We want a round mobile robot base that finds its own way round a building. We'd sell about 1,000 a year through dealers to small firms, who put their own body on top: a serving tray, a screen, a locker. They don't want to design wheels, batteries and navigation themselves. It carries 60 kg, with the load's centre up to 200 mm above the deck, at 1 m/s. It runs 6 hours at an average of 120 W from a 37 V supply that the body can share. Keep it within 500 mm across and 360 mm high over everything, and under 40 kg so that two people can lift it.

It works indoors on hard floors, with 1 in 20 ramps, square lips of 5 mm and bevelled sills of 10 mm, which it may take slowly. It must see at least 240 degrees around itself at one level, whatever body is fitted, and show its status to people on every side. The stop button has to bring it to rest from full speed within 1 m, fully loaded, even if the software has hung. Our dock stays as it is: two contacts on the robot's back, one above the other, centred 114 and 136 mm above the floor and at least 75 mm wide. The dock presses on each with up to 20 N. Existing bodies bolt down with M3 screws in two rows 158 mm apart, each row being five pairs at 49 mm pitch, 18 mm within a pair. Dealers must be able to change the battery with the body still on.

Parts and labour should stay under 2,000 euros. We assemble and test here and have a small machine shop. Our usual suppliers do plastics, castings, extrusions, sheet metal, composites, springs, rubber, machined parts, cable sets and circuit boards.

---

**Loads to design for**

I aim for a 35 kg base, so 95 kg or 932 N loaded. With the base's own centre of gravity estimated at 177 mm, the whole has its centre at (35 × 177 + 60 × 517) / 95 = 392 mm. The hard cases are a loaded lip, an emergency stop and uneven floor under the driven wheels.

**Getting six wheels to share the floor**

1. *Two driven wheels on the centre line, four casters.* The base then turns on the spot. Single casters front and rear would be cheaper, but the front one would stand in the battery's way out. Casters at x = ±82, y = ±149 mm leave 1 mm between each front tower barrel and the 140 mm wide pack as it slides out. Even with the casters turned inward, support reaches 125 mm fore and aft.

2. *Hub motors.* From the middle outward come half the pack (70 mm), its cover, the motor leads, the suspension (95 to 145 mm) and the hub (150 to 211 mm). That fills a 225 mm radius. A geared motor inboard of the wheel would need the battery's room. Accelerating at 0.5 m/s² with 2% rolling resistance takes (47.5 + 18.6) / 2 × 0.07 = 2.3 N m a wheel, and so does a steady 1 in 20 climb. The motors give 3 N m rated and 9 N m peak.

3. *Driven wheels on vertical slides.* A 72 mm swing arm pivoted at axle height would change the tyre's load by 3 / 0.072 = 42 N with the drive's direction, too much of the 100 N that an empty tyre carries. Each carriage runs on two 16 mm rods, 10 mm down and 15 mm up. The tyre's middle is 59.5 mm outside the rods, so I use ball bushes 70 mm long.

4. *Springs for both empty and loaded.* Two 1.5 N/mm springs press each wheel down with 75 N. Rubber sleeves of about 10 N/mm inside them touch at empty ride height and take up payload. The casters have 4.2 N/mm springs preloaded to 76 N. An empty caster carries only about 34 N, so the base stands firmly on its stops. With 60 kg the body sinks (859 − 454) / 62.8 = 6.4 mm: sprung weight less preload, over the combined rate. Each tyre then carries about 250 N, or 150 N of grip at a friction of 0.6.

**A frame that needs no tooling**

5. *Laser-cut S235 plates.* A cast aluminium chassis would be lighter, but its tooling and machining work against the cost target at 1,000 a year. The base plate is 6 mm, six turns of an M6 thread. The uprights and upper plate are 4 mm and the deck plates 3 mm, to save mass.

6. *Uprights behind the panel seams.* Four folded uprights carry the upper plate, the panel screws and the seam covers' hooks.

**Seeing out under someone else's body**

7. *A 27 mm slot below the deck.* A lidar on top would be hidden by the body, and one in the skirt would see the base's own wheels. In the slot, only four 40 mm posts interrupt the view. They stand beside and behind the middle, leaving about 272 degrees free.

8. *A two-layer deck.* The posts leave the front overhanging the lidar, so two 3 mm plates are joined 22 mm apart by spacers. The space between holds the status light, which shines through an opal ring all round. The deck's top plate carries the bodies' M3 threads.

**Skin, battery and dock**

9. *Four ABS panels and four skirts.* A half drum's ends would lie parallel to the mould's pull. Seams 54 degrees from front and rear leave 36 degrees there. Thermoforming has cheaper tools, but not the ribs and lapped edges. Left and right sides share tools.

10. *Pack out through the front.* The 37 V, 20 Ah pack slides on PET runners onto a fixed plug, and a padded gate holds it. Two seam covers, the front panel, its skirt and the gate come off; the customer's body stays.

11. *Contacts on an insulating carrier.* Two 84 × 15 mm copper bars stand slightly proud of a swelling in the rear skin. They reach 5.5 mm below the dock's heights and 9.5 mm above: with 5.5 mm above as well, they would sink past the dock's centre lines by 0.9 mm at full payload. Diodes keep them dead when undocked.

**Stopping and wiring**

12. *The motors do the stopping.* The stop loop cuts drive power and releases relays that short the windings, without software. Friction brakes strong enough for the whole stop would add cost and width; small ones are needed only to hold a ramp.

13. *Leads that follow the travel.* Motor leads leave through the hollow axle and hang in a bow beside the battery. Deck wiring climbs inside one post, and the stop button's body hangs in another.

**Making**

- Plates, brackets and axle clamps: laser-cut steel, folded where needed. Bends have an inside radius of one thickness. Rod holes are reamed after folding.
- Electronics tray: laser-cut aluminium. Light carrier: rolled steel strip. Charging contacts: milled copper. Circuit boards: made to our layouts.
- Carriages: milled 6061. Posts and caster towers: turned 6061.
- Axles and plungers: turned C45 with ground seats. Guide rods: hardened shafting. Pillars, limit posts and studs: free-cutting steel.
- Hubs and wheel covers: cast A356, machined at bearings and spigots. Tyres are moulded onto the hubs.
- Shells, skirts, seam covers and deck well: moulded ABS. Contact carrier: moulded flame-retardant nylon.
- Windows and light ring: cut acrylic, bent warm where curved.
- Spring seats: turned acetal. Springs are coiled; rubber stops, foam and runners are cut.
- Bought: motor kits, bearings, ball bushes, casters, battery, lidar, depth camera, computer, ultrasonic sensors, switches, light strip and fasteners.

**Assembly and service**

1. Build the hub wheels, then the sprung drive modules.
2. Fit dowels, caster towers and casters to the base plate, then bolt both drives up from below.
3. Add pillars, contact block, battery bay, uprights and sensor bracket. Slide in the pack and close its gate.
4. Fit the tested electronics tray and connect it.
5. Fit upper plate, deck floor and deck plate, then panels, skirts and seam covers.

For service, each drive drops out once the side skirt and panel are off, its leads are unplugged and untied, and four M6 screws are undone. With the panels off, upper plate and deck lift off together after four M4 screws and three plugs.

**Check against the brief**

The model does not yet include the wheel brakes called for below.

- Width, 500 mm: met. The body is 454 mm over the contacts, but casters can swing to 463 mm below the skirt.
- Height, 360 mm: met, 317.5 mm over the stop button.
- Mass, 40 kg: to be weighed. The target is 35 kg; adding up the pieces suggests nearly 38.
- Payload, 60 kg: to be tested. A stop from 1.05 m/s is hardest at its start: scaled up from the creep down a ramp, it shifts the weight by (28 × 1.05 / 0.2 + 18.6) / 932 × 392 = 70 mm. A 1 in 20 ramp adds 20 mm and leaning on the casters' springs 392 × 8 / 298 = 11 mm, inside the 125 mm of support. The deck's front is estimated to sink 2.1 mm of its 4 mm over the lidar under braking.
- Speed, 1 m/s: allowed by the drives' limit of 860 degrees/s, but not yet shown. A tyre worn by 2 mm and squashed by 1 mm rolls on a radius of 67 mm, where the 820 degrees/s that suit a new 140 mm tyre would give only 0.96 m/s; 860 give 1.01 m/s there, and 1.05 m/s on a new tyre. Worn further, a tyre is due for renewal with its hub. Whether the motors reach that on a nearly empty pack is to be worked out from their voltage constant.
- Supply and 6 hours: met only with a new pack, 37 × 20 / 120 = 6.2 h; an aged one will fall short. Question for the buyer: must an aged pack last 6 hours too, at the price of a larger, heavier one? Bodies share the supply through a socket in the deck.
- Ramps: driving torque met, 2.3 N m a wheel against 3 N m rated. Unpowered and loaded, it creeps down a 1 in 20 ramp at roughly 0.2 m/s. It cannot be parked there until it has the brakes asked for below.
- Lips and sills: to be tested. Two loaded casters on a 5 mm lip ask about 4.3 N m a wheel, more once their springs bottom; only 1.6 mm of stroke remains at full load. When the driven tyres meet the lip, each needs 250 × 0.026 = 6.5 N m of its 9 N m peak. Ground clearance at full load is 23 mm. Hitting a lip at 1 m/s could bend a caster leg with about 50 N m, some 250 MPa at the plunger's neck, so the controller must be programmed to slow to 0.3 m/s at the lips and sills marked on its map, for about a third of that. One left unmarked can still bend a leg; this stays open until plunger and caster stem are made to bear the full blow.
- Stop within 1 m: to be tested on the level, where I estimate 0.5 m from 1 m/s, and 0.5 × 1.05² = 0.55 m from the 1.05 m/s of new tyres. Missed down a 1 in 20 ramp: shorted motors only slow the loaded base to its 0.2 m/s creep. Before release each wheel needs a 2 N m spring-applied brake, with its shoe on the tread, that closes when the stop loop opens or power fails, as the ramp pulls with 932 × 0.05 / 2 × 0.07 = 1.6 N m. Its room under the electronics tray, hold on a dirty tyre, cost, share of the 2 kg left under 40 and of the average 120 W are to be checked, and the harder stop tested for tipping.
- View, 240 degrees: met, about 272.
- Status on every side: met by the ring, lit round 357 degrees.
- Dock: width met, 84 mm against 75, and 78 mm on the dock's lines when sunk 8 mm. Heights met under an even load, in that the dock's centre lines at 114 and 136 mm fall on copper: the contacts sink 6.4 mm at full payload and reach 9.5 mm above those lines, since a 40 kg base on softer rubber could use up the casters' whole 8 mm stroke. For this the bars' own middles lie 2 mm high when empty. Missed under a body heavy at the back: with the rear casters bottomed and the front ones on their stops, the contacts sink 8 × 378 / 298 = 10.1 mm, so the bars must reach higher, at full width. Whether the dock's contacts could bridge the 7 mm left between the bars has to be checked. The 20 N press is carried: it puts only 20 × (16 + 38) / 99 = 11 MPa in the carrier's nylon wall. Staying docked against both presses takes 40 / 2 × 0.07 = 1.4 N m a wheel, which the motors must hold until the brakes are in.
- Existing bodies: bolting down is met, the M3 pattern is in the deck: rows 158 mm apart, five pairs at 49 mm, 18 mm within a pair. The four deck studs end flush with it, as studs 8 mm longer would hold a flat body off the deck. To be tested: each body must leave the stop button free, whose head stands 0.5 mm proud.
- Battery change with the body on: met, the 140 mm pack passes between tower barrels 142 mm apart.
- Cost, 2,000 euros: not shown; parts and labour must be priced before release. The untooled frame, shared side tools and motor braking serve it.

design.py (build123d, millimetres) builds the pieces and their assembly, and ends with product, the parts list, where each made piece names the folder of its shop programs. Its other words: bodies: what moves as one, the first standing still; joins: how the copies of a body hold; joints: a tree, each at 0 in the pose drawn; holds_by: the pair that keeps a setting, or hand, or load; stops: copies that meet at the end of a range; rolls: how it runs on the floor; springs: their two ends; order: each copy with the way it comes from, and how far; show: about six seconds of the product at work; along: threaded on before the wire is fixed; in_place: wound, tied or threaded where it sits; carries: the load of its use; yearly: how many are made in a year; spec: the ratings, loads, sizes and flows of such a product; drives: what moves each axis; tools: tool points with their payload; harnesses: wires and cables with their ends, holds and runs, cut to length; tolerances: datums, sizes and fits that matter, by piece. Part 1 of 3:

FILE: design.py
"""Round mobile robot chassis: 450 across, 317 high, 35 kg, 60 kg payload. The front is -y, the left wheel +x."""
import math

from build123d import *


UP = (Align.CENTER, Align.CENTER, Align.MIN)
DOWN = (Align.CENTER, Align.CENTER, Align.MAX)
CUT = Mode.SUBTRACT
FLIP = Rot(180, 0, 0)
PITCH = {3: 0.5, 4: 0.7, 5: 0.8, 6: 1.0, 10: 1.5}  # ISO 261 coarse threads
CLEAR = {3: 3.4, 4: 4.5, 5: 5.5, 6: 6.6}  # ISO 273 medium clearance holes
CLINCH_D = {3: 4.2, 4: 7.1}  # shanks of self-clinching standoffs
SINK_D = {3: 6.72, 4: 8.96}  # ISO 10642 heads


def four(x, y):
    return [(x, -y), (x, y), (-x, y), (-x, -y)]


def polar(r, angle):
    return r * math.cos(math.radians(angle)), r * math.sin(math.radians(angle))


def about(centre, points):
    return [(centre[0] + x, centre[1] + y) for x, y in points]


def facing(angle, out=0):
    """Upright plane that looks outward, angle degrees from the front; its x runs round the drum, its y up."""
    x, y = polar(1, angle - 90)
    return Plane((x * out, y * out, 0), x_dir=(-y, x, 0), z_dir=(x, y, 0))


def at_seams(out, aside):
    """Four mirrored points, each so far out along a seam's radius and so far toward the wheel."""
    p = facing(SEAM_ANGLE, out).from_local_coords((aside, 0, 0))
    return four(p.X, -p.Y)


# Drum
R = 225
WALL = 3
SKIRT_Z, BAND_Z, DIP_Z, DRUM_Z = 71, 115, 94, 262
DIP_FROM, DIP_TO = 48, 116  # the skirt's edge climbs between these distances from the axle
SEAM_ANGLE, SEAM_GAP = 54, 0.4
SEAMS = (SEAM_ANGLE, 180 - SEAM_ANGLE, 180 + SEAM_ANGLE, -SEAM_ANGLE)
RIM_R = 2
LAP_H, LAP_T, LAP_GAP = 3, 1.4, 0.3  # half lap of shell and skirt
SKIRT_BEVEL = 4  # inside the skirt's lower edge: room for a caster at the top of its stroke
RIB_ZS, RIB_H, RIB_ROOT, RIB_TIP = (161, 255), 5.5, 1.7, 1.2
COVER_W, COVER_TOP, COVER_OUT = 20.6, 231, 223.2  # seam cover; _OUT is a distance from the drum's axis
NOTCH_W, NOTCH_H = 14, 1.9  # the cover's pry notch
NOTCH_BEVEL, POCKET_W, POCKET_H = 1.1, 10, 8  # let a blade in behind the cover
CHANNEL_W, CHANNEL_L, CHANNEL_Z, CHANNEL_OUT = 17, 103, 174.5, 220.6  # screw channel under the cover
SEAM_SCREWS, SEAM_HOLE = [(aside, z) for aside in (-4.8, 4.8) for z in (131, 218)], 3.8
HOOK_ZS, HOOK_W, HOOK_T, HOOK_BARB, HOOK_HOLE, HOOK_PLAY = (146, 203), 8, 1.2, 1, 4.5, 0.15
TAB_W, TAB_T, TAB_R, TAB_HOLE = 16, 3, 207, 5.4  # skirt tabs under the base plate
END_TABS, SIDE_TABS = (-145, -40, 40, 145), (-104, 104)
PANE_T = 1.5
CAMERA_W, CAMERA_TOP, CAMERA_LOW = 103, 251, 208  # camera window
DOCK_W, DOCK_H, DOCK_R, DOCK_ARCH, DOCK_Z = 38, 43, 6, 56, 195.5  # rear window
FACET, FACET_OUT = 5, 223.6  # flat round the rear window
PAD_W, PAD_H, PAD_R, PAD_RISE, PAD_BLEND, PAD_Z = 110, 60, 17, 3.5, 8, 125  # swelling round the contacts
CONTACT_L, CONTACT_H, CONTACT_R, CONTACT_ZS = 84, 15, 229, (114, 136)  # _ZS are the dock's heights
CONTACT_UP = 2  # the bars' middles lie higher, as a payload sinks them by 6.4
CONTACT_BACK, CONTACT_SCREW_X, CONTACT_THREAD = 219, 20, 5.8
CARRIER_W, CARRIER_T, CARRIER_FOOT, CARRIER_SEAT, CARRIER_SCREWS = 66, 3, 27, 11, [(-11, 200), (11, 200)]
TERMINAL_D = 4.75  # brass spacer between ring terminal and contact
JACK_W, JACK_H, JACK_Z = 12, 10, 240
JACK_EAR_X, BOSS_OUT, BOSS_DEPTH = 13, 212, 8.6
SONAR_X, SONAR_Z, SONAR_D, SONAR_THREAD = 15, 87.5, 22.5, 18
SONAR_OUT, SONAR_IN = 223.4, 219.6  # flat seats for bezel and nut

# Frame
BASE_R, BASE_Z, BASE_T = 216, 100, 6
FLOOR_Z = BASE_Z + BASE_T
UPPER_R = 221.3
UPPER_T = 4
UPPER_Z = DRUM_Z - UPPER_T
UPPER_SCREW_OUT, UPPER_SCREW_ASIDE = 202, 7.5
SHEET = 2.5
UPRIGHT_OUT, UPRIGHT_W, UPRIGHT_T = 218.5, 40, 4
UPRIGHT_FOOT, UPRIGHT_HEAD, FOOT_SCREW_OUT, FOOT_SCREW_ASIDE = 40, 24, 186, 10
POST_D = 40
POST_BORE, POST_PCD, POST_THREAD = 24, 32, 9
POSTS = [(121, 8), (81, 131), (-81, 131), (-121, 8)]
POST_HOLES = [polar(POST_PCD / 2, a) for a in (30, 150, 270)]
CABLE_POST, STOP_POST = POSTS[0], POSTS[2]
POST_BUSHING_D = 19
POWER_BUTTON = (127, 146)
LIDAR_Y, LIDAR_D = -148, 78
LIDAR_Z, LIDAR_H, LIDAR_BASE_H = 206, 79, 55  # its top is 4 under the deck, which sinks 2.1 when it brakes with 60 kg
LIDAR_HOLES = four(21, 21)

# Deck
DECK_TOP, DECK_T, DECK_GAP = 317, 3, 22
DECK_PLATE_Z = DECK_TOP - DECK_T
RING_Z = DECK_PLATE_Z - DECK_GAP
DECK_Z = RING_Z - DECK_T
POST_H = DECK_Z - DRUM_Z
RING_T, RING_H = 5, DECK_GAP - 0.35
DECK_SCREWS = [*four(136, 90), (0, 90), (0, -90), *(polar(182, a) for a in range(0, 360, 90))]
RIM_SCREWS = [polar(217.5, a) for a in range(0, 360, 45)]
PAYLOAD_HOLES = [(x, -132 + 49 * k + pair) for x in (-95, 63) for k in range(5) for pair in (0, 18)]
PAYLOAD_HOLES += [p for edge in (-205, 205) for s in (-40, 0, 40) for p in ((edge, s), (s, edge))]
WELL_Y, WELL_SPAN, WELL_W = 131, 162, 62
WELL_Z, WELL_T, WELL_SCREWS = DECK_Z + 14, 2, [(-54, 131), (60, 131)]
KERB_T, KERB_H, DRAIN_D, DRAINS = 1.2, 1.5, 8, [(-120, 131), (155, 8)]  # a spill leaves the well round the stop button, and the deck by its drains
STUDS = about((105.5, 92.5), four(17.5, 28.5))
STUD_D, STUD_H, STUD_THREAD = 5, DECK_GAP + DECK_T, 6.5  # flush with the deck
LIGHT_R, LIGHT_T, LIGHT_H, LIGHT_ARC, LIGHT_FROM = 192.5, 1.5, DECK_GAP - 0.5, 357, 160  # LED carrier; the strip's lead passes between its ends
LEDS = 72  # 1.2 m of strip, cut at a mark

# Casters: their springs hold them down on their stops under the empty robot, and give way under a payload, which the tyres then share
CASTERS = four(82, 149)
CASTER_D, CASTER_W, CASTER_TRAIL, FORK_W, FORK_R = 75, 31, 24, 46, 28
CASTER_H, STEM_D, STEM_L, STROKE = 89, 10, 15, 8  # low castor with an M10 x 15 stem
TOWER_Z = CASTER_H + STROKE
TOWER_T = BASE_Z - TOWER_Z
TOWER_D, TOWER_H, TOWER_BORE, TOWER_NECK, TOWER_FLANGE = 22, 73, 17.5, 13, 49
TOWER_COLLAR, TOWER_COLLAR_Z = 31, TOWER_T + BASE_T - 0.5  # stiffens the barrel's root, and lies inside the base plate, under the pack's way out
TOWER_BLEND, TOWER_RELIEF = 3.5, 1.5  # radii above and under the collar
TOWER_HOLES = [polar(20, a) for a in (30, 150, 270)]
LOWER_BUSH, UPPER_BUSH, BUSH_SINK = (16, 18, 15), (12, 14, 10), 0.3  # ISO 3547 wrapped bushes: bore, seat, length
PLUNGER_L, PLUNGER_FOOT, PLUNGER_PLAY, PLUNGER_THREADS = STROKE + TOWER_H, 26, 0.03, (17.5, 12)  # ground f7
CASTER_SPRING_D, CASTER_SPRING_WIRE, CASTER_SPRING_COILS, CASTER_SPRING_FREE, CASTER_SPRING_L = 16.5, 1.8, 8, 50, 32  # 4.2 N/mm, 76 N as fitted
TOWER_STEP = PLUNGER_FOOT - STROKE + CASTER_SPRING_L
WASHER_D, WASHER_T = 18, 1.6  # ISO 7093 M6

# Suspension: each tyre carries 100 N of the empty robot; 60 kg sink it 6 mm into the bump stops, and each carries 250 N
AXLE_Z, ROD_X = 70, 120
DROP, RISE = 10, 15
HAT_W, HAT_L, HAT_T, HAT_LOW = 50, 144, 4, 33  # the cradle's corners have the brake's radius
HAT_FLANGE, HAT_HOLE_Y = 25, 87.5
HAT_HOLES = four(13, HAT_HOLE_Y)
DOWEL_D, DOWEL_L, DOWEL_HOLE, DOWEL_SLOT = 5, BASE_T + 2 * HAT_T, 5.03, (7, 5.2)  # two ISO 2338 pins, in a hole and a slot, set the wheel's direction
DOWEL_SEAT = DOWEL_D - 0.02  # reamed P7: the m6 pins are tight in the base plate
HAT_Z = BASE_Z - HAT_T  # cradle and bridge meet here, under the base plate
CRADLE_H = HAT_Z - HAT_LOW
BRIDGE_H = 89
ROD_D, ROD_Y, ROD_THREAD = 16, 45, 13
ROD_HOLE, ROD_PLAY, ROD_SPIGOT = 9, 0.02, HAT_T - 0.5  # the rods' spigots, in holes reamed after folding
ROD_Z, ROD_L = HAT_LOW + HAT_T, CRADLE_H + BRIDGE_H - 2 * HAT_T
REBOUND_D, REBOUND_T = 28, 5
BLOCK_IN, BLOCK_OUT, BLOCK_L, BLOCK_H, SADDLE_W = 18, 24, 125, 75, 54  # carriage
BLOCK_Z = ROD_Z + REBOUND_T + DROP
BUSH_D, BUSH_L = 28, 70  # LM16LUU ball bush: loaded on a sill, the overhung wheel tilts each with 13 N m of the 19 that it bears
SEAT_D, SEAT_T, SEAT_NOSE_D, SEAT_NOSE = 33, 2, 27, 4
BUSH_DEPTH = BUSH_L + SEAT_T + 0.2
SPRING_D, SPRING_WIRE, SPRING_COILS, SPRING_FREE = 32, 2.2, 6, 77  # 1.5 N/mm, 37 N as fitted
SPRING_Z = BLOCK_Z + BLOCK_H + SEAT_T
SPRING_L = ROD_Z + ROD_L - SPRING_Z
BUMP_D, BUMP_BORE, BUMP_L = 23, ROD_D - 0.5, SPRING_L - SEAT_NOSE  # a rubber spring of 50 Shore A: it touches at ride height, and gives 10 N/mm
CLAMP_W, CLAMP_L, CLAMP_T, CLAMP_X, CLAMP_HOLES = 40, 48, 10, 4, four(10.5, 14.5)
SHANK_D, SHANK_FLAT, CLAMP_GAP, CLAMP_THREAD = 16, 7, 0.5, 12
LIMIT_Z = AXLE_Z + SHANK_FLAT + CLAMP_T + RISE  # the clamp meets a post when 600 N on the tyre squeeze the rubber 30%
LIMIT_L = ROD_Z + ROD_L - LIMIT_Z

# Hub wheel: z runs outward along the axle, x points up
WHEEL_X, TYRE_D, TYRE_W, TYRE_SHOULDER, TYRE_CROWN = 176, 140, 33, 7, 2
HUB_D, RIM_Z, RIM_STEP, CAP_D, CAP_Z = 122, 22, 2, 84, 35  # the rim stands a step proud of the tyre
TYRE_Z = RIM_Z - RIM_STEP
HUB_Z, HUB_FLOOR = TYRE_Z - TYRE_W, 30  # open end and inner floor
LID_T, LID_SPIGOT, LID_BOSS_D, LID_HOLE, LID_THREAD = 3, 2.5, 43, 26, 7
LID_CAP_D, LID_CAP_Z, LID_BACK, LID_FACE, MAGNET_SEAT_D = 50, -26, -21, -17.5, 76.1
ENCODER_RING, POLE_PAIRS, POLE_L = (66, 76, 4), 56, 2  # bore, outside, thickness; its face runs 0.6 from the reading chip
LID_SCREWS = [polar(57, a) for a in range(0, 360, 60)]
INNER_BEARING, INNER_BEARING_Z = (17, 22.8, 35, 10), -22.5  # 6003: bore, inner ring, outside, width
OUTER_BEARING, OUTER_BEARING_Z = (12, 17.1, 28, 8), 21  # 6001
TIGHT, FLOAT = 0.018, 0.3  # N7 seats of the outer rings; end play of the 6001 on the axle
ROTOR_D, ROTOR_BORE, ROTOR_Z, STACK_Z, STACK_END = 106, 96, -8, -2, 18
LID_SPIGOT_D = ROTOR_D - 0.1
STATOR_D, STATOR_BORE, STATOR_SEAT_Z, YOKE_D, COILS, MAGNETS = 95, 18, 6, 54, 24, 20
TOOTH_W, MAGNET_T = 4.5, 1.5
AXLE_END, AXLE_BORE, COLLAR_D, STEP_D = -68, 9, 22, 15
AXLE_SEATS = INNER_BEARING[0] + 0.008, STATOR_BORE + 0.03, OUTER_BEARING[0] - 0.01  # ground k5, s6 and g6
SHOULDER_Z = ROD_X + BLOCK_OUT - WHEEL_X
COLLAR_Z = INNER_BEARING_Z + INNER_BEARING[3]
AXLE_TIP = OUTER_BEARING_Z + OUTER_BEARING[3]
PORT_W, PORT_L, PORT_Z = 8, 15, -3  # the leads leave the axle's bore here
SLEEVE_D, SLEEVE_BORE, SLEEVE_L = AXLE_BORE + 0.8, 4.7, 12  # its wall is squeezed 16% between axle and leads
KEY_W, KEY_L, KEY_DEPTH, KEY_Z = 4, 10, 2.5, 12  # DIN 6885 key and keyway
SENSOR_IN, SENSOR_OUT, SENSOR_ARC, SENSOR_Z = 23, 47.8, (55, 215), -10.2  # curved board
SENSOR_HOLES = [polar(27, a) for a in (112, 202)]

# Battery and electronics
BATTERY_W, BATTERY_L, BATTERY_H = 140, 180, 76
RUNNER_W, RUNNER_L, RUNNER_T, RUNNER_X = 20, 170, 1, 48
BATTERY_Z = FLOOR_Z + RUNNER_T
BAY_W, BAY_H = BATTERY_W + 2, RUNNER_T + BATTERY_H + 0.8
STRAP_T, STRAP_W, STRAP_FOOT, STRAP_LIP, STRAP_SIDE, STRAP_LEG = SHEET, 110, 19, 36, 150, 30  # battery cover
STRAP_H, STRAP_SCREWS = BAY_H + STRAP_T, [(40, 103), (-40, 103), (84, -75), (-84, -75)]
FOAM_W, FOAM_H, FOAM_T, FOAM_SQUEEZE, FOAM_Z = 60, 18, 6, 1.7, 16
GATE_Y, GATE_H, GATE_FOOT, GATE_SCREWS = FOAM_SQUEEZE - FOAM_T - BATTERY_L / 2, 27, 26, [(40, -114), (-40, -114)]
ISOLATOR = (16, 140)
TRAY_Z, TRAY_T = 190, 2
PILLARS, PILLAR_D, PILLAR_H, PILLAR_THREAD = four(86, 100), 10, TRAY_Z - FLOOR_Z, 9
BUSHING_D, TRAY_BUSHINGS, BASE_BUSHING = 22, [(84, 0), (-84, 0), (28, 167), (-42, 167)], (-19, 128)
TIE_X, TIE_Z, LID_TIE, MOUNT_H = BAY_W / 2 + STRAP_T, 163, (90, 34), 4.5  # cable tie mounts
TRAY_TIES = [((88, -24), 135), ((-18, 146), 70), ((-42, 143), 90)]  # pairs of slots and their bundles' headings
TRAY_MOUNTS = [((78, -58), 90), ((52, 2), 135)]  # tie mounts, where the battery cover lies close under the tray
PACK_SOCKET = (-20, BATTERY_L / 2, BATTERY_Z + 50)
PLUG_W, PLUG_H, PLUG_DEPTH, PLUG_T, PLUG_TAIL, PLUG_SCREW_X = 15.5, 8.2, 8, 4, 9, 12.5  # XT60 panel plug
PCB_T, PCB_Z, PCB_HOLE = 1.6, 200, 3.2
MAIN_SIZE, MAIN_AT, MAIN_HOLES = (150, 124), (0, 84), [*four(70, 57), (0, 57), (0, -57)]
SERVO_SIZE, SERVO_X, SERVO_HOLES = (76, 104), 145, four(33, 47)
DECK_PCB_SIZE, DECK_PCB_AT, DECK_PCB_Z, DECK_PCB_HOLES = (92, 50), (3, 125), DECK_Z + 10, four(41, 20)
DOCK_PCB_SIZE, DOCK_PCB_HOLES = (72, 30), [(-31, 0), (31, 0)]
WELL_PORTS = [(-20, 136, 14, 10), (3, 136, 15, 10), (24, 136, 12, 10)]  # payload power, serial port, stop loop
COMPUTER_SIZE, COMPUTER_Y, COMPUTER_HOLES = (110, 80, 22), -58, four(60, 34)
SOCKET_Z, NET_SOCKET, USB_SOCKET, SUPPLY_SOCKET, SERIAL_SOCKET = 213, (-55, -78), (55, -78), (25, -18), (-25, -18)  # the computer's
MAST_W, MAST_L, MAST_Y, MAST_FOOT = 166, 72, -150, 22  # sensor bracket
MAST_SCREWS = [(x, y) for x in (-96, 96) for y in (-122, -178)]
DEPTH_SIZE, DEPTH_Y, DEPTH_Z, DEPTH_SCREW_X = (80, 19, 20), -193, 236, 26  # depth camera
TRAY_STANDOFFS = [*about(MAIN_AT, MAIN_HOLES), *about((SERVO_X, 0), SERVO_HOLES), *about((-SERVO_X, 0), SERVO_HOLES), *about((0, COMPUTER_Y), COMPUTER_HOLES)]


# Shared features

def holes(points, d):
    with Locations(*points):
        Circle(d / 2, mode=CUT)


def turned(*profile):
    """Half section (radius, z) of a round piece."""
    with BuildSketch(Plane.XZ) as section:
        Polygon(*profile, align=None)
    return section.sketch


def tap_drill_depth(m, depth):
    return depth + 3 * PITCH[m]


def tapped(m, depth):
    """The room of a blind tapped hole that runs down from z = 0."""
    r, deep = (m - PITCH[m]) / 2, tap_drill_depth(m, depth)
    with BuildPart() as hole:
        revolve(turned((0, 0), (m / 2, 0), (m / 2, -depth), (r, -depth), (r, -deep), (0, -deep - r * math.tan(math.radians(20)))), Axis.Z)
    return hole.part


def folded(t, one, other, inner):
    """Section of folded sheet from the corners of its two faces; the inner corners take the radius t."""
    with BuildSketch() as section:
        Polygon(*one, *reversed(other), align=None)
        for corner in (*one[1:-1], *other[1:-1]):
            fillet(section.vertices().sort_by_distance(corner)[0], t if corner in inner else 2 * t)
    return section.sketch


def hat_section(width, height, foot, t):
    """Top-hat section that stands on its feet."""
    w = width / 2
    over = [(w + foot, t), (w, t), (w, height), (-w, height), (-w, t), (-w - foot, t)]
    under = [(w + foot, 0), (w - t, 0), (w - t, height - t), (t - w, height - t), (t - w, 0), (-w - foot, 0)]
    return folded(t, over, under, [over[1], over[4], under[2], under[3]])


# Skin: each panel is built about the drum's axis, looking to -y

def sector(section, half):
    """A section swept half degrees to each side of -y."""
    with BuildPart() as swept:
        revolve(section.rotate(Axis.Z, -90 - half), Axis.Z, 2 * half)
    return swept.part


def drum_wall(inner, outer, low, high, half):
    return sector(turned((inner, low), (outer, low), (outer, high), (inner, high)), half)


def under_band(dips, lift):
    """All that lies under the line where shell and skirt meet, raised by lift."""
    with BuildPart() as under:
        with BuildSketch(Plane.XZ):
            with BuildLine():
                if dips:
                    Line((0, DIP_Z + lift), (DIP_FROM, DIP_Z + lift))
                    rise = TangentArc((DIP_FROM, DIP_Z + lift), ((DIP_FROM + DIP_TO) / 2, (DIP_Z + BAND_Z) / 2 + lift), tangent=(1, 0))
                    TangentArc(rise @ 1, (DIP_TO, BAND_Z + lift), tangent=rise % 1)
                Polyline((DIP_TO if dips else 0, BAND_Z + lift), (R, BAND_Z + lift), (R, 0), (0, 0))
                mirror(about=Plane.YZ)
            make_face()
        extrude(amount=R + 10, dir=(0, -1, 0))
    return under.part


def trim_at_seams(half):
    for way in (-1, 1):
        along = facing(way * half).x_dir * -way
        split(bisect_by=Plane(along * SEAM_GAP / 2, z_dir=along))


def swelling(under):
    """The swelling round the charging contacts, so far under the outer skin."""
    with BuildPart() as pad:
        with BuildSketch(facing(0, R - 20)):
            with Locations((0, PAD_Z)):
                RectangleRounded(PAD_W - 2 * under, PAD_H - 2 * under, PAD_R - under)
        extrude(amount=30)
        Cylinder(R + PAD_RISE - under, DRUM_Z, align=UP, mode=Mode.INTERSECT)
        fillet(pad.faces().sort_by(Axis.Y)[0].edges(), PAD_BLEND - under)
    return pad.part


def rear_wall(low, high):
    """The swelling's own wall between two heights."""
    with BuildPart() as wall:
        add(swelling(0))
        Cylinder(R - WALL / 3, DRUM_Z, align=UP, mode=CUT)
        split(bisect_by=Plane.XY.offset(low))
        split(bisect_by=Plane.XY.offset(high), keep=Keep.BOTTOM)
    return wall.part


def contact_slots():
    with BuildSketch(facing(0, R - 12)) as slots:
        with Locations(*[(0, z + CONTACT_UP) for z in CONTACT_ZS]):
            SlotOverall(CONTACT_L + 1.6, CONTACT_H + 1.6)
    return slots.sketch


def arch(play):
    """Outline of a seam cover."""
    with BuildSketch() as outline:
        with Locations((0, COVER_TOP - COVER_W / 2)):
            Circle(COVER_W / 2 + play)
            Rectangle(COVER_W + 2 * play, COVER_TOP - COVER_W / 2 - BAND_Z - 0.3 + play, align=(Align.CENTER, Align.MAX))
    return outline.sketch


def camera_outline(grow=0, half=CAMERA_W / 2):
    with BuildSketch() as outline:
        with BuildLine():
            Line((0, CAMERA_TOP), (half - 7, CAMERA_TOP))
            ear = JernArc((half - 7, CAMERA_TOP), (1, 0), 7, -125)
            chin = JernArc((0, CAMERA_LOW), (1, 0), 43, 30)
            TangentArc(chin @ 1, ear @ 1, tangent=chin % 1)
            mirror(about=Plane.YZ)
        make_face()
        if grow:
            offset(amount=grow)
    return outline.sketch


def dock_outline(grow=0):
    """Straight sides, arched top and bottom."""
    with BuildSketch() as outline:
        Rectangle(DOCK_W + 2 * grow, 2 * DOCK_H)
        for way in (-1, 1):
            with Locations((0, way * (DOCK_H / 2 - DOCK_ARCH))):
                Circle(DOCK_ARCH + grow, mode=Mode.INTERSECT)
        fillet(outline.vertices(), DOCK_R + grow)
    return outline.sketch


def shell(half, drilled, dips=False):
    """Plain white panel: wall, lap, two ribs, and half a screw channel at each seam."""
    with BuildPart() as panel:
        with BuildSketch(Plane.XZ, mode=Mode.PRIVATE) as section:
            with Locations((R, DRUM_Z)):
                Rectangle(WALL, DRUM_Z - SKIRT_Z, align=Align.MAX)
            fillet(section.vertices().sort_by_distance((R, DRUM_Z))[0], RIM_R)
        add(sector(section.sketch, half))
        add(under_band(dips, -LAP_H), mode=CUT)
        add(under_band(dips, 0) & drum_wall(R - WALL + LAP_T, R + 1, SKIRT_Z, DRUM_Z, half + 1), mode=CUT)
        for z in RIB_ZS:
            root, tip = R - WALL + 0.5, R - WALL - RIB_H
            add(sector(turned((tip, z - RIB_TIP / 2), (root, z - RIB_ROOT / 2), (root, z + RIB_ROOT / 2), (tip, z + RIB_TIP / 2)), half - 9))
        for angle in (-half, half):
            for out, wide, more in ((UPRIGHT_OUT, CHANNEL_W + 2, 4), (R - WALL + 0.3, CHANNEL_W + 15, 5)):
                with BuildSketch(facing(angle, out)):
                    with Locations((0, CHANNEL_Z)):
                        Rectangle(wide, CHANNEL_L + more)
            loft()
            add(seam_recess(angle), mode=CUT)
            if drilled:
                with Locations(facing(angle, UPRIGHT_OUT)):
                    with Locations(*SEAM_SCREWS):
                        Cylinder(SEAM_HOLE / 2, WALL, align=UP, mode=CUT)
        trim_at_seams(half)
    return panel.part


def seam_recess(angle):
    """Rebate for the seam cover, pocket behind its notch, screw channel and the ways of its hooks."""
    with BuildPart() as recess:
        extrude(facing(angle, COVER_OUT) * arch(0.5), WALL)
        with BuildSketch(facing(angle, COVER_OUT)):
            with Locations((0, BAND_Z)):
                RectangleRounded(POCKET_W, 2 * POCKET_H, 1.5)
        extrude(amount=WALL, both=True)
        with BuildSketch(facing(angle, COVER_OUT)):
            with Locations((0, CHANNEL_Z)):
                RectangleRounded(CHANNEL_W, CHANNEL_L, 3)
        extrude(amount=CHANNEL_OUT - COVER_OUT)
        with BuildSketch(facing(angle, CHANNEL_OUT)):
            with Locations(*[(0, z) for z in HOOK_ZS]):
                RectangleRounded(HOOK_W + 3, 7, 1)
        extrude(amount=UPRIGHT_OUT - CHANNEL_OUT)
    return recess.part


def make_front_shell(drilled=True):
    with BuildPart() as panel:
        add(shell(SEAM_ANGLE, drilled))
        with BuildPart(mode=CUT):  # rebate for the pane
            extrude(facing(0, R - 15) * camera_outline(0.4), 20, dir=(0, -1, 0))
            Cylinder(R - PANE_T, DRUM_Z, align=UP, mode=CUT)
        extrude(facing(0, R - 15) * camera_outline(-2.5), 20, dir=(0, -1, 0), mode=CUT)
    return panel.part


def make_side_shell(drilled=True):
    return shell(90 - SEAM_ANGLE, drilled, dips=True)


def make_rear_shell(drilled=True):
    bosses = [*about((0, DOCK_Z), DOCK_PCB_HOLES), (-JACK_EAR_X, JACK_Z), (JACK_EAR_X, JACK_Z)]
    with BuildPart() as panel:
        add(shell(SEAM_ANGLE, drilled))
        add(rear_wall(BAND_Z, DRUM_Z))
        add(swelling(WALL), mode=CUT)
        with Locations((0, -R, BAND_Z)):
            Box(PAD_W + 2, 30, 2 * LAP_H, align=DOWN, mode=CUT)
        extrude(contact_slots(), 20, mode=CUT)
        for out, more in ((FACET_OUT - WALL, 0), (R - WALL + 0.3, 6)):
            with BuildSketch(facing(0, out)):
                with Locations((0, DOCK_Z)):
                    Rectangle(DOCK_W + 3 * FACET, DOCK_H + 2 * FACET + more)
        loft()
        for out, grow in ((FACET_OUT, FACET), (FACET_OUT - PANE_T, 0.3), (R - 10, -2.5)):
            extrude(facing(0, out).location * Pos(0, DOCK_Z) * dock_outline(grow), 12, dir=(0, -1, 0), mode=CUT)
        with BuildSketch(facing(0, R - 10)):
            with Locations((0, JACK_Z)):
                RectangleRounded(JACK_W + 0.8, JACK_H + 0.8, 0.6)
        extrude(amount=12, mode=CUT)
        with Locations(facing(0, BOSS_OUT)):
            with Locations(*bosses):
                Cone(3, 3.2, R - WALL - BOSS_OUT + 0.2, align=UP)
                Cone(1.2, 1.12, BOSS_DEPTH, align=UP, mode=CUT)
    return panel.part


def tab_places(offsets):
    return [(x, -math.sqrt(TAB_R**2 - x**2)) for x in offsets]


def skirt(half, tabs, dips=False):
    """Plain grey skirt with tabs that are screwed up against the base plate."""
    with BuildPart() as band:
        wall = turned((R - WALL, SKIRT_Z + SKIRT_BEVEL), (R - LAP_T, SKIRT_Z), (R, SKIRT_Z), (R, BAND_Z), (R - WALL, BAND_Z))
        add(sector(wall, half) & under_band(dips, -LAP_H - 1))
        add(drum_wall(R - LAP_T, R, SKIRT_Z, BAND_Z + 1, half) & under_band(dips, -LAP_GAP))
        with BuildSketch(Plane.XY.offset(BASE_Z)):
            with Locations(*about((0, TAB_W / 2 - 1), tab_places(tabs))):
                Trapezoid(TAB_W + 3, 45, 88, align=(Align.CENTER, Align.MAX))
            holes(tab_places(tabs), TAB_HOLE)
            Circle(R - WALL + 0.5, mode=Mode.INTERSECT)
        extrude(amount=-TAB_T)
        trim_at_seams(half)
    return band.part


def make_front_skirt():
    return skirt(SEAM_ANGLE, END_TABS)


def make_side_skirt():
    return skirt(90 - SEAM_ANGLE, SIDE_TABS, dips=True)


def make_rear_skirt():
    sonars = [(-SONAR_X, SONAR_Z), (SONAR_X, SONAR_Z)]
    with BuildPart() as band:
        add(skirt(SEAM_ANGLE, END_TABS))
        add(rear_wall(SKIRT_Z, BAND_Z - LAP_GAP))
        with BuildPart(mode=CUT):
            add(swelling(WALL))
            split(bisect_by=Plane.XY.offset(BASE_Z))
        extrude(contact_slots(), 20, mode=CUT)
        with Locations(facing(0, SONAR_IN)):
            with Locations(*sonars):
                Cone(SONAR_D / 2 + 0.3, SONAR_D / 2 + 0.8, WALL, align=UP)
                Cone(SONAR_THREAD / 2 + 0.1, SONAR_THREAD / 2 + 0.3, 8, align=UP, mode=CUT)
        with Locations(facing(0, SONAR_OUT)):
            with Locations(*sonars):
                Cone(SONAR_D / 2 + 0.2, SONAR_D / 2 + 0.5, 8, align=UP, mode=CUT)
    return band.part


def make_seam_cover():
    """Its two hooks draw it in by their 55 degree back ramps, and let go when it is prised at the notch."""
    catch = UPRIGHT_OUT - UPRIGHT_T
    with BuildPart() as cover:
        extrude(facing(0, COVER_OUT) * arch(0), WALL)
        Cylinder(R, DRUM_Z, align=UP, mode=Mode.INTERSECT)
        with BuildSketch(facing(0, COVER_OUT)):  # pry notch
            with Locations((0, BAND_Z)):
                RectangleRounded(NOTCH_W, 2 * NOTCH_H, 0.8)
        extrude(amount=WALL, mode=CUT)
        with BuildSketch(Plane.YZ):  # its roof rises toward the back
            with Locations((-COVER_OUT, BAND_Z + NOTCH_H)):
                Polygon((0, 0), (0, 2 * NOTCH_BEVEL), (-NOTCH_BEVEL, 0), align=None)
        extrude(amount=POCKET_W / 2, both=True, mode=CUT)
        for z, way in zip(HOOK_ZS, (-1, 1)):
            hook = [(COVER_OUT, 0), (catch, 0), (catch - 0.7, HOOK_BARB), (catch - 1.2, HOOK_BARB), (catch - 3.6, -0.3), (catch - 3.6, 0.2 - HOOK_T), (COVER_OUT, -HOOK_T)]
            with BuildSketch(Plane.YZ):
                Polygon(*[(-out, z + way * up) for out, up in hook], align=None)
            extrude(amount=HOOK_W / 2, both=True)
    return cover.part


def make_camera_window():
    with BuildPart() as pane:
        extrude(facing(0, R - 15) * camera_outline(), 20, dir=(0, -1, 0))
        add(drum_wall(R - PANE_T, R, BAND_Z, DRUM_Z, 30), mode=Mode.INTERSECT)
    return pane.part


def make_dock_window():
    with BuildPart() as pane:
        extrude(dock_outline(), PANE_T)
    return pane.part


# Charging

def make_charging_contact():
    """Back at z = 0, the curved face toward +z."""
    with BuildPart() as contact:
        with BuildSketch():
            with Locations((0, CONTACT_UP)):
                SlotOverall(CONTACT_L, CONTACT_H)
        extrude(amount=CONTACT_R - CONTACT_BACK + 1)
        with Locations((0, 0, -CONTACT_BACK)):
            Cylinder(CONTACT_R, 2 * CONTACT_H, rotation=(90, 0, 0), mode=Mode.INTERSECT)
        with GridLocations(2 * CONTACT_SCREW_X, 0, 2, 1):
            add(tapped(3, CONTACT_THREAD), rotation=(180, 0, 0), mode=CUT)
    return contact.part


def make_contact_carrier():
    """Insulating angle: its face at y = 0 carries the contacts, its foot lies on the base plate."""
    high = CONTACT_ZS[1] + CONTACT_UP + CONTACT_H / 2 - FLOOR_Z
    with BuildPart() as carrier:
        with BuildSketch(Plane.XZ):
            Rectangle(CARRIER_W, high, align=(Align.CENTER, Align.MIN))
            for x, d in ((-CONTACT_SCREW_X, CLEAR[3]), (CONTACT_SCREW_X, TERMINAL_D + 0.2)):
                holes([(x, z - FLOOR_Z) for z in CONTACT_ZS], d)
        extrude(amount=CARRIER_T)
        for out, wide, thick in ((CARRIER_T, CARRIER_W, CARRIER_T), (CARRIER_FOOT, CARRIER_W - 1, CARRIER_T - 0.6)):
            with BuildSketch(Plane.XZ.offset(out)):
                Rectangle(wide, thick, align=(Align.CENTER, Align.MIN))
        loft()
        for x in (3 - CARRIER_W / 2, 0, CARRIER_W / 2 - 3):  # gussets
            for out, thick, top in ((CARRIER_T, 2.2, high - 2), (CARRIER_FOOT - 2, 1.5, CARRIER_T + 1)):
                with BuildSketch(Plane.XZ.offset(out)):
                    with Locations((x, 1)):
                        Rectangle(thick, top - 1, align=(Align.CENTER, Align.MIN))
            loft()
        with Locations(*about((0, -CONTACT_BACK), CARRIER_SCREWS)):
            Cylinder(CARRIER_SEAT / 2, CARRIER_T, align=UP)
            Cylinder(CLEAR[4] / 2, CARRIER_T, align=UP, mode=CUT)
    return carrier.part


def make_terminal_spacer():
    return sleeve(3.2, TERMINAL_D, CARRIER_T)


def make_charging_socket():
    """Its ears lie under z = 0, its square nose points to +z."""
    with BuildPart() as socket:
        with Locations((0, 0, -4)):
            Box(JACK_W, JACK_H, R - BOSS_OUT + 3.8, align=UP)
        with BuildSketch():
            SlotCenterToCenter(2 * JACK_EAR_X, 8)
            holes([(-JACK_EAR_X, 0), (JACK_EAR_X, 0)], CLEAR[3])
        extrude(amount=-2)
        with Locations((0, 0, 2)):
            Cylinder(3.1, R - BOSS_OUT, align=UP, mode=CUT)  # takes a 5.5 x 2.5 barrel plug, IEC 60130-10
            Cylinder(1.25, 9, align=UP)
        with Locations((-3, 0, -4), (3, 0, -4)):
            Box(0.5, 3, 4, align=DOWN)
    return socket.part


def make_ultrasonic_sensor():
    with BuildPart() as sensor:
        revolve(turned((0, -18), (SONAR_THREAD / 2, -18), (SONAR_THREAD / 2, 0), (SONAR_D / 2, 0), (SONAR_D / 2, 1.8), (SONAR_D / 2 - 0.6, 2.4), (7.8, 2.4), (7.4, -1.5), (6.8, -1.5), (6.8, 0.4), (0, 0.4)), Axis.Z)
    return sensor.part


def ring_nut(thread, d, h):
    with BuildPart() as nut:
        with BuildSketch():
            Circle(d / 2)
            Circle(thread / 2, mode=CUT)
            with PolarLocations(d / 2, 8):
                Circle(0.8, mode=CUT)
        extrude(amount=-h)
    return nut.part


def make_ultrasonic_nut():
    return ring_nut(SONAR_THREAD, SONAR_D, 4)


# Frame

def skirt_screws():
    ends, sides = tab_places(END_TABS), tab_places(SIDE_TABS)
    return [*ends, *((-x, -y) for x, y in ends), *((-y, x) for x, y in sides), *((y, -x) for x, y in sides)]


TOWER_SCREWS = [p for caster in CASTERS for p in about(caster, TOWER_HOLES)]
HAT_SCREWS = [*about((ROD_X, 0), HAT_HOLES), *about((-ROD_X, 0), HAT_HOLES)]
DOWELS = four(ROD_X, HAT_HOLE_Y)
FOOT_SCREWS = [*at_seams(FOOT_SCREW_OUT, FOOT_SCREW_ASIDE), *at_seams(FOOT_SCREW_OUT, -FOOT_SCREW_ASIDE)]
UPPER_SCREWS = at_seams(UPPER_SCREW_OUT, UPPER_SCREW_ASIDE)
POST_SCREWS = [p for post in POSTS for p in about(post, POST_HOLES)]
BASE_THREADS = {6: HAT_SCREWS, 5: FOOT_SCREWS + STRAP_SCREWS + GATE_SCREWS + MAST_SCREWS, 4: skirt_screws() + CARRIER_SCREWS + TOWER_SCREWS}


def make_base_plate():
    with BuildPart() as plate:
        with BuildSketch():
            Circle(BASE_R)
            with PolarLocations(ROD_X - HAT_W / 2 - 2, 2):  # wheel bays
                RectangleRounded(R, HAT_L + 2 * HAT_T + 2, 3, align=(Align.MIN, Align.CENTER), mode=CUT)
            with PolarLocations(RUNNER_X + RUNNER_W / 2 + 5, 2):  # ways for the motor leads
                RectangleRounded(50, 110, 10, align=(Align.MIN, Align.CENTER), mode=CUT)
            with GridLocations(0, 84, 1, 2):  # air windows
                RectangleRounded(56, 64, 10, mode=CUT)
            with Locations((0, MAST_Y)):
                RectangleRounded(60, 64, 10, mode=CUT)
            holes(PILLARS, CLEAR[5])
            holes(CASTERS, TOWER_COLLAR + 0.4)
            holes(DOWELS, DOWEL_SEAT)
            holes([ISOLATOR], 12.5)
            holes([BASE_BUSHING], BUSHING_D)
            for m, points in BASE_THREADS.items():
                holes(points, m)
        extrude(amount=BASE_T)
    return plate.part


def make_upright():
    """The web's outer face lies at y = 0 and looks to -y; the foot stands on z = 0."""
    high, t = UPPER_Z - FLOOR_Z, UPRIGHT_T
    with BuildPart() as upright:
        inner = [(UPRIGHT_FOOT, t), (t, t), (t, high - t), (UPRIGHT_HEAD, high - t)]
        extrude(Plane.YZ * folded(t, inner, [(UPRIGHT_FOOT, 0), (0, 0), (0, high), (UPRIGHT_HEAD, high)], inner), UPRIGHT_W / 2, both=True)
        with BuildSketch(Plane.XZ):
            with Locations(*about((0, -FLOOR_Z), SEAM_SCREWS)):
                Circle(3 / 2)
            with Locations(*[(0, z - FLOOR_Z + way * (HOOK_HOLE / 2 - HOOK_PLAY)) for z, way in zip(HOOK_ZS, (1, -1))]):
                Rectangle(HOOK_W + 0.6, HOOK_HOLE)
        extrude(amount=-t, mode=CUT)
        for out, aside, z, d in ((FOOT_SCREW_OUT, FOOT_SCREW_ASIDE, 0, CLEAR[5] + 0.5), (UPPER_SCREW_OUT, UPPER_SCREW_ASIDE, high - t, 4)):
            with Locations((-aside, UPRIGHT_OUT - out, z), (aside, UPRIGHT_OUT - out, z)):
                Cylinder(d / 2, t, align=UP, mode=CUT)
    return upright.part


UPPER_SINKS = [(UPPER_SCREWS, 5, SINK_D[4])]  # places, hole, countersink
DECK_SINKS = [(DECK_SCREWS, 5, SINK_D[4]), (RIM_SCREWS, 3.6, SINK_D[3])]
FLOOR_SINKS = [(STUDS, CLEAR[3], SINK_D[3])]


def countersinks(sinks, face):
    for points, d, sink in sinks:
        with Locations(*[Pos(x, y) * face for x, y in points]):
            CounterSinkHole(d / 2, sink / 2, counter_sink_angle=90)


def make_upper_plate():
    with BuildPart() as plate:
        with BuildSketch():
            Circle(UPPER_R)
            holes([(0, LIDAR_Y)], LIDAR_D + 4)
            holes([POWER_BUTTON], 19.3)
            holes([CABLE_POST, STOP_POST], POST_BUSHING_D)
            holes(POST_SCREWS, CLEAR[4])
        extrude(amount=UPPER_T)
        countersinks(UPPER_SINKS, Pos(0, 0, UPPER_T))
    return plate.part


def make_post():
    with BuildPart() as post:
        Cylinder(POST_D / 2, POST_H, align=UP)
        Cylinder(POST_BORE / 2, POST_H, align=UP, mode=CUT)
        chamfer(post.edges().filter_by(GeomType.CIRCLE), 0.5)
        for end in (Pos(0, 0, POST_H), Rot(0, 180, 0)):
            with Locations(*[Pos(x, y) * end for x, y in POST_HOLES]):
                add(tapped(4, POST_THREAD), mode=CUT)
    return post.part


# Deck

def make_deck_floor():
    with BuildPart() as plate:
        with BuildSketch():
            Circle(R)
            holes([CABLE_POST], POST_BUSHING_D)
            holes([STOP_POST], 16.3)
            holes(DRAINS, DRAIN_D)
            holes(POST_SCREWS, CLEAR[4])
            holes(DECK_SCREWS, CLINCH_D[4])
            holes(RIM_SCREWS + WELL_SCREWS + about(DECK_PCB_AT, DECK_PCB_HOLES), CLINCH_D[3])
        extrude(amount=DECK_T)
        countersinks(FLOOR_SINKS, FLIP)
    return plate.part


def make_deck_plate():
    with BuildPart() as plate:
        with BuildSketch():
            Circle(R)
            with Locations((0, WELL_Y)):
                SlotCenterToCenter(WELL_SPAN, WELL_W, mode=CUT)
            holes(STUDS, STUD_D + 0.8)
            holes(PAYLOAD_HOLES, 3)
        extrude(amount=DECK_T)
        countersinks(DECK_SINKS, Pos(0, 0, DECK_T))
    return plate.part


def hoop(inner, outer, high, arc):
    with BuildPart() as ring:
        revolve(turned((inner, 0), (outer, 0), (outer, high), (inner, high)), Axis.Z, arc)
    return ring.part


def make_light_ring():
    return hoop(R - RING_T, R, RING_H, 360)


def make_light_carrier():
    return hoop(LIGHT_R - LIGHT_T, LIGHT_R, LIGHT_H, LIGHT_ARC)


def make_led_strip():
    with BuildPart() as strip:
        add(hoop(LIGHT_R, LIGHT_R + 0.5, 10, LIGHT_ARC))
        with Locations((0, 0, 5)):
            with PolarLocations(LIGHT_R + 1.1, LEDS, LIGHT_ARC / LEDS / 2, LIGHT_ARC):
                Box(1.6, 5, 5)
    return strip.part


def make_deck_well():
    high = DECK_PLATE_Z - WELL_Z - 0.3
    with BuildPart() as well:
        with BuildSketch(Plane.XY.offset(high)):
            SlotCenterToCenter(WELL_SPAN, WELL_W + 2 * WELL_T)
        extrude(amount=-high, taper=2)
        fillet(well.edges().group_by(Axis.Z)[0], 1.5 * WELL_T)
        with BuildPart(mode=CUT) as room:
            with BuildSketch(Plane.XY.offset(high)):
                SlotCenterToCenter(WELL_SPAN, WELL_W)
            extrude(amount=WELL_T - high, taper=2)
            fillet(room.edges().group_by(Axis.Z)[0], WELL_T / 2)
        with BuildSketch(Plane((0, -WELL_Y, WELL_T))):  # kerbs round the ports
            for x, y, w, h in WELL_PORTS:
                with Locations((x, y)):
                    RectangleRounded(w + 2 * KERB_T, h + 2 * KERB_T, 1 + KERB_T)
        extrude(amount=KERB_H)
        with BuildSketch(Plane((0, -WELL_Y, 0))):
            for points, d in (([STOP_POST], 33), ([STUDS[2]], STUD_D + 2), (WELL_SCREWS, CLEAR[3] + 0.4)):
                with Locations(*points):
                    Circle(d / 2)
            for x, y, w, h in WELL_PORTS:
                with Locations((x, y)):
                    RectangleRounded(w, h, 1)
        extrude(amount=WELL_T + KERB_H, mode=CUT)
    return well.part


def make_deck_stud():
    with BuildPart() as stud:
        Cylinder(STUD_D / 2, STUD_H, align=UP)
        chamfer(stud.edges().filter_by(GeomType.CIRCLE), 0.2)
        with Locations(Pos(0, 0, STUD_H), Rot(0, 180, 0)):
            add(tapped(3, STUD_THREAD), mode=CUT)
    return stud.part


def make_emergency_stop_body():
    with BuildPart() as body:
        revolve(turned((0, -22), (7.5, -22), (7.5, -9.5), (8, -9.5), (8, 0), (10, 0), (10, 4), (9, 5), (6.7, 5), (6.7, -1), (0, -1)), Axis.Z)
        with Locations(*[(x, y, -22) for x, y in four(3.5, 3.5)]):
            Box(2.8, 0.5, 6, align=DOWN)
    return body.part


def make_emergency_stop_head():
    with BuildPart() as head:
        with Locations((0, 0, 25.5)):
            Cylinder(15, 13, align=DOWN)
        fillet(head.edges().group_by(Axis.Z)[-1], 5)
        fillet(head.edges().group_by(Axis.Z)[0], 1.5)
        with Locations((0, 0, 3)):
            Cylinder(6.55, 10, align=UP)
    return head.part


def make_emergency_stop_nut():
    return ring_nut(16, 20, 4)


def make_power_switch():
    with BuildPart() as body:
        revolve(turned((0, -30), (8.5, -30), (8.5, -16), (9.5, -16), (9.5, 0), (11, 0), (11, 2.2), (10.4, 2.8), (7.35, 2.8), (7.35, -2.5), (0, -2.5)), Axis.Z)
        with Locations((-4.75, 0, -30), (4.75, 0, -30)):
            Box(0.5, 2.8, 7, align=DOWN)
    return body.part


def make_power_button():
    with BuildPart() as button:
        Cylinder(7.25, 3, align=UP)
        fillet(button.edges().sort_by(Axis.Z)[-1], 0.25)
    return button.part


def hex_nut(thread, flats, h):
    with BuildPart() as nut:
        with BuildSketch():
            RegularPolygon(flats / 2, 6, major_radius=False)
            Circle(thread / 2, mode=CUT)
        extrude(amount=-h)
    return nut.part


def make_power_switch_nut():
    return hex_nut(19, 22, 3)


# Casters: the floor at z = 0, the swivel on z, the wheel trailing to -y

def make_caster_head():
    with BuildPart() as head:
        with BuildSketch(Plane.XY.offset(CASTER_H)):
            RegularPolygon(11, 6, major_radius=False)
        extrude(amount=-3.5)
        with Locations((0, 0, CASTER_H)):
            Cylinder(STEM_D / 2, STEM_L, align=UP)
        chamfer(head.edges().sort_by(Axis.Z)[-1], 1)
        with Locations((0, 0, CASTER_H - 3.5)):
            Cone(23, 21, 3, align=DOWN)  # upper ball race
            Cylinder(6, 8, align=DOWN)  # king pin
        with Locations((0, 0, CASTER_H - 10.6)):
            Cylinder(14, 3, align=DOWN)  # lower ball race
    return head.part


def make_caster_fork():
    top, axle = CASTER_H - 6.55, CASTER_D / 2
    with BuildPart() as fork:
        for inset, high, mode in ((0, top, Mode.ADD), (SHEET, top - 4, CUT)):
            with BuildSketch():
                with Locations((0, 3)):
                    Circle(FORK_R - inset)
                    Rectangle(FORK_W - 2 * inset, 45, align=(Align.CENTER, Align.MAX))
            extrude(amount=high, mode=mode)
        with BuildSketch(Plane.YZ):
            with BuildLine():
                eye = JernArc((-CASTER_TRAIL - 9, axle - 4), (0, -1), 9, 112)
                cheek = TangentArc(eye @ 1, (FORK_R + 4, top - 8), tangent=eye % 1)
                Polyline(cheek @ 1, (FORK_R + 4, top), (-25, top), (-CASTER_TRAIL - 9, top - 8), eye @ 0)
            make_face()
        extrude(amount=FORK_R + 2, both=True, mode=Mode.INTERSECT)
        with Locations(Location((0, -CASTER_TRAIL, axle), (0, 90, 0))):
            Cylinder(4, FORK_W)
            with Locations((0, 0, -FORK_W / 2 - 3.5), (0, 0, FORK_W / 2 + 3.5)):
                Cylinder(6, 7)  # head and nut of the axle bolt
        with Locations((0, 0, top)):
            Cylinder(6.05, 4, align=DOWN, mode=CUT)
    return fork.part


def make_caster_wheel():
    with BuildPart() as wheel:
        Cylinder(CASTER_D / 2, CASTER_W)
        fillet(wheel.edges().filter_by(GeomType.CIRCLE), 14)
        Cylinder(9, FORK_W - 2 * SHEET - 0.4)
        Cylinder(4.05, FORK_W, mode=CUT)
    return wheel.part


# Caster springing: it lies inside the drum

def bush_seat(bush, face, way):
    """A bush's seat (radius, z), from its lead-in at the face to its shoulder."""
    r = bush[1] / 2
    return [(r + 0.4, face), (r, face + way), (r, face + way * (bush[2] + BUSH_SINK))]


def tower_outside():
    """From the flange's rim to the top (radius, z), without blend and relief."""
    r, collar = TOWER_D / 2, TOWER_COLLAR / 2
    return [(TOWER_FLANGE / 2, TOWER_T), (collar, TOWER_T), (collar, TOWER_COLLAR_Z - 0.5), (collar - 0.5, TOWER_COLLAR_Z), (r, TOWER_COLLAR_Z), (r, TOWER_H - 0.5), (r - 0.5, TOWER_H)]


def make_caster_tower():
    """Its flange lies under the base plate; the spring bears on the step in its bore."""
    lower, upper, bore, neck = bush_seat(LOWER_BUSH, 0, 1), bush_seat(UPPER_BUSH, TOWER_H, -1), TOWER_BORE / 2, TOWER_NECK / 2
    with BuildPart() as tower:
        revolve(turned((TOWER_FLANGE / 2, 0), *tower_outside(), *upper, (neck, upper[-1][1]), (neck, TOWER_STEP), (bore, TOWER_STEP), (bore, lower[-1][1]), *lower[::-1]), Axis.Z)
        fillet(tower.edges().filter_by(GeomType.CIRCLE).sort_by_distance((TOWER_D / 2, 0, TOWER_COLLAR_Z))[0], TOWER_BLEND)
        with Locations((0, 0, TOWER_T + TOWER_RELIEF)):
            Torus(TOWER_COLLAR / 2, TOWER_RELIEF, mode=CUT)
        with Locations(*TOWER_HOLES):
            Hole(CLEAR[4] / 2)
    return tower.part


def plunger_profile(stock=0):
    """Outside of the plunger (radius, z); stock: on the diameter, for grinding."""
    foot, tail = ((bush[0] - PLUNGER_PLAY) / 2 for bush in (LOWER_BUSH, UPPER_BUSH))
    more = stock / 2
    return [(foot - 0.4, 0), (foot + more, 0.4 + more), (foot + more, PLUNGER_FOOT - 0.3 - more), (foot - 0.3, PLUNGER_FOOT), (tail + more, PLUNGER_FOOT),
            (tail + more, PLUNGER_L - 0.6 - more), (tail - 0.6, PLUNGER_L)]

def make_caster_plunger():
    with BuildPart() as plunger:
        revolve(turned((0, 0), *plunger_profile(), (0, PLUNGER_L)), Axis.Z)
        add(tapped(STEM_D, PLUNGER_THREADS[0]), rotation=(180, 0, 0), mode=CUT)
        with Locations((0, 0, PLUNGER_L)):
            add(tapped(6, PLUNGER_THREADS[1]), mode=CUT)
    return plunger.part


def make_plain_bush(size):
    return sleeve(*size, 0.3)


def make_caster_spring():
    return sleeve(CASTER_SPRING_D - 2 * CASTER_SPRING_WIRE, CASTER_SPRING_D, CASTER_SPRING_L)  # the room of the coils


# Suspension: all but the cradle lies behind the wheel

HAT_REAMED = [([(0, -ROD_Y), (0, ROD_Y)], ROD_HOLE), ([(0, -HAT_HOLE_Y)], DOWEL_HOLE)]


def suspension_bracket(high, *more_holes):
    with BuildPart() as bracket:
        extrude(Plane.YZ * hat_section(HAT_L, high, HAT_FLANGE, HAT_T), HAT_W / 2, both=True)
        for points, d in ((HAT_HOLES, CLEAR[6] + 0.4), *HAT_REAMED, *more_holes):
            with Locations(*points):
                Hole(d / 2)
        with BuildSketch():
            with Locations((0, HAT_HOLE_Y)):
                SlotOverall(*DOWEL_SLOT, rotation=90)
        extrude(amount=HAT_T, mode=CUT)
    return bracket.part


def make_suspension_cradle():
    return suspension_bracket(CRADLE_H)


def make_suspension_bridge():
    return suspension_bracket(BRIDGE_H, ([(0, 0)], CLEAR[5]))


def rod_end():
    """Spigot and shoulder of the lower end (radius, z); the shoulder lies at z = 0."""
    spigot, r = (ROD_HOLE - ROD_PLAY) / 2, ROD_D / 2  # ground h6 shafting for the LM16LUU bush
    return [(spigot - 0.5, -ROD_SPIGOT), (spigot, 0.5 - ROD_SPIGOT), (spigot, 0), (r - 0.3, 0), (r, 0.6)]


def make_guide_rod():
    with BuildPart() as rod:
        lower = [(0, -ROD_SPIGOT), *rod_end()]
        revolve(turned(*lower, *[(r, ROD_L - z) for r, z in reversed(lower)]), Axis.Z)
        with Locations(Pos(0, 0, ROD_L + ROD_SPIGOT), Pos(0, 0, -ROD_SPIGOT) * FLIP):
            add(tapped(6, ROD_THREAD), mode=CUT)
    return rod.part


def make_carriage():
    """The origin lies on the axle, between the rods."""
    low, saddle = BLOCK_Z - AXLE_Z, SHANK_FLAT - CLAMP_GAP
    with BuildPart() as block:
        with BuildSketch(Plane.YZ.offset(-BLOCK_IN)):
            with Locations((0, low)):
                Rectangle(BLOCK_L, BLOCK_H, align=(Align.CENTER, Align.MIN))
            with Locations((0, saddle)):
                Rectangle(SADDLE_W, BLOCK_H, align=(Align.CENTER, Align.MIN), mode=CUT)
            Circle(SHANK_D / 2, mode=CUT)
            Rectangle(SHANK_D, SHANK_D, align=(Align.CENTER, Align.MIN), mode=CUT)
        extrude(amount=BLOCK_IN + BLOCK_OUT)
        with Locations((0, -ROD_Y, low + BLOCK_H), (0, ROD_Y, low + BLOCK_H)):
            CounterBoreHole(ROD_D / 2 + 1, BUSH_D / 2, BUSH_DEPTH)
            Cone(BUSH_D / 2, BUSH_D / 2 + 0.4, 0.4, align=DOWN, mode=CUT)
        with Locations(*[(CLAMP_X + x, y, saddle) for x, y in CLAMP_HOLES]):
            add(tapped(6, CLAMP_THREAD), mode=CUT)
    return block.part


def make_axle_clamp():
    with BuildPart() as clamp:
        with BuildSketch():
            RectangleRounded(CLAMP_W, CLAMP_L, 4)
            holes(CLAMP_HOLES, CLEAR[6])
        extrude(amount=CLAMP_T)
    return clamp.part


def sleeve(bore, d, length, edge=0):
    with BuildPart() as tube:
        Cylinder(d / 2, length, align=UP)
        if edge:
            chamfer(tube.edges().filter_by(GeomType.CIRCLE), edge)
        Cylinder(bore / 2, length, align=UP, mode=CUT)
    return tube.part


def make_ball_bush():
    return sleeve(ROD_D + 0.04, BUSH_D, BUSH_L, 0.5)


def seat_profile():
    spigot, bore, nose = BUSH_D / 2 - 0.05, ROD_D / 2 + 0.5, SEAT_NOSE_D / 2
    return [(bore, -SEAT_T), (spigot - 0.4, -SEAT_T), (spigot, 0.4 - SEAT_T), (spigot, 0), (SEAT_D / 2, 0), (SEAT_D / 2, SEAT_T), (nose, SEAT_T),
            (nose, SEAT_T + SEAT_NOSE - 0.4), (nose - 0.4, SEAT_T + SEAT_NOSE), (bore, SEAT_T + SEAT_NOSE)]


def make_spring_seat():
    with BuildPart() as seat:
        revolve(turned(*seat_profile()), Axis.Z)
    return seat.part


def make_suspension_spring():
    return sleeve(SPRING_D - 2 * SPRING_WIRE, SPRING_D, SPRING_L)  # the room of the coils


def make_bump_stop():
    return sleeve(BUMP_BORE, BUMP_D, BUMP_L)


def pillar_of(length):
    with BuildPart() as pillar:
        Cylinder(PILLAR_D / 2, length, align=UP)
        chamfer(pillar.edges().filter_by(GeomType.CIRCLE), 0.3)
        with Locations(Pos(0, 0, length), Rot(0, 180, 0)):
            add(tapped(5, PILLAR_THREAD), mode=CUT)
    return pillar.part


def make_limit_post():
    return pillar_of(LIMIT_L)


def make_rebound_stop():
    return sleeve(BUMP_BORE, REBOUND_D, REBOUND_T)


# Hub wheel: axle, motor and bearings lie inside the hub and the cover behind it

def axle_profile(stock=0):
    """Outside of the axle (radius, z), from its inner end to its tip; stock: on the diameter of the three ground seats."""
    shank, collar, step, step_z = (SHANK_D - 0.02) / 2, COLLAR_D / 2, STEP_D / 2, OUTER_BEARING_Z - FLOAT
    seat, stator, tip = ((d + stock) / 2 for d in AXLE_SEATS)
    return [(shank - 0.5, AXLE_END), (shank, AXLE_END + 0.5), (shank, SHOULDER_Z), (AXLE_SEATS[0] / 2 - 0.3, SHOULDER_Z), (seat, SHOULDER_Z + 0.8 + stock), (seat, COLLAR_Z),
            (collar, COLLAR_Z), (collar, STATOR_SEAT_Z), (stator, STATOR_SEAT_Z), (stator, STACK_END - 0.6 - stock), (AXLE_SEATS[1] / 2 - 0.3, STACK_END), (step, STACK_END),
            (step, step_z), (tip, step_z), (tip, AXLE_TIP - 0.8 - stock), (AXLE_SEATS[2] / 2 - 0.4, AXLE_TIP)]


def make_wheel_axle():
    bore, deep = AXLE_BORE / 2, PORT_Z + PORT_L / 2 - 1
    with BuildPart() as axle:
        revolve(turned(*axle_profile(), (0, AXLE_TIP), (0, deep + bore * math.tan(math.radians(20))), (bore, deep), (bore, AXLE_END + 0.5), (bore + 0.5, AXLE_END)), Axis.Z)
        with Locations((SHANK_FLAT, 0, SHOULDER_Z)):
            Box(5, SHANK_D, 50, align=(Align.MIN, Align.CENTER, Align.MAX), mode=CUT)
        for floor, z, length, wide in ((0, PORT_Z, PORT_L, PORT_W), (STATOR_BORE / 2 - KEY_DEPTH, KEY_Z, KEY_L, KEY_W)):
            with BuildSketch(Plane.YZ.offset(floor)):
                with Locations((0, z)):
                    SlotOverall(length, wide, rotation=90)
            extrude(amount=COLLAR_D, mode=CUT)
    return axle.part


def make_axle_sleeve():
    return sleeve(SLEEVE_BORE, SLEEVE_D, SLEEVE_L)  # at its free size


def make_stator_key():
    with BuildPart() as key:
        with BuildSketch(Plane.YZ):
            SlotOverall(KEY_L, KEY_W, rotation=90)
        extrude(amount=KEY_W)
    return key.part


def hub_cast_inside():
    """The hub's inner face as cast (radius, z), from the bearing boss out to the rotor's shoulder."""
    return [(19, OUTER_BEARING_Z), (19.5, HUB_FLOOR - 2), (21.5, HUB_FLOOR), (CAP_D / 2 - 2, HUB_FLOOR), (48.5, 24.2), (49.6, 22.3), (50, STACK_END)]
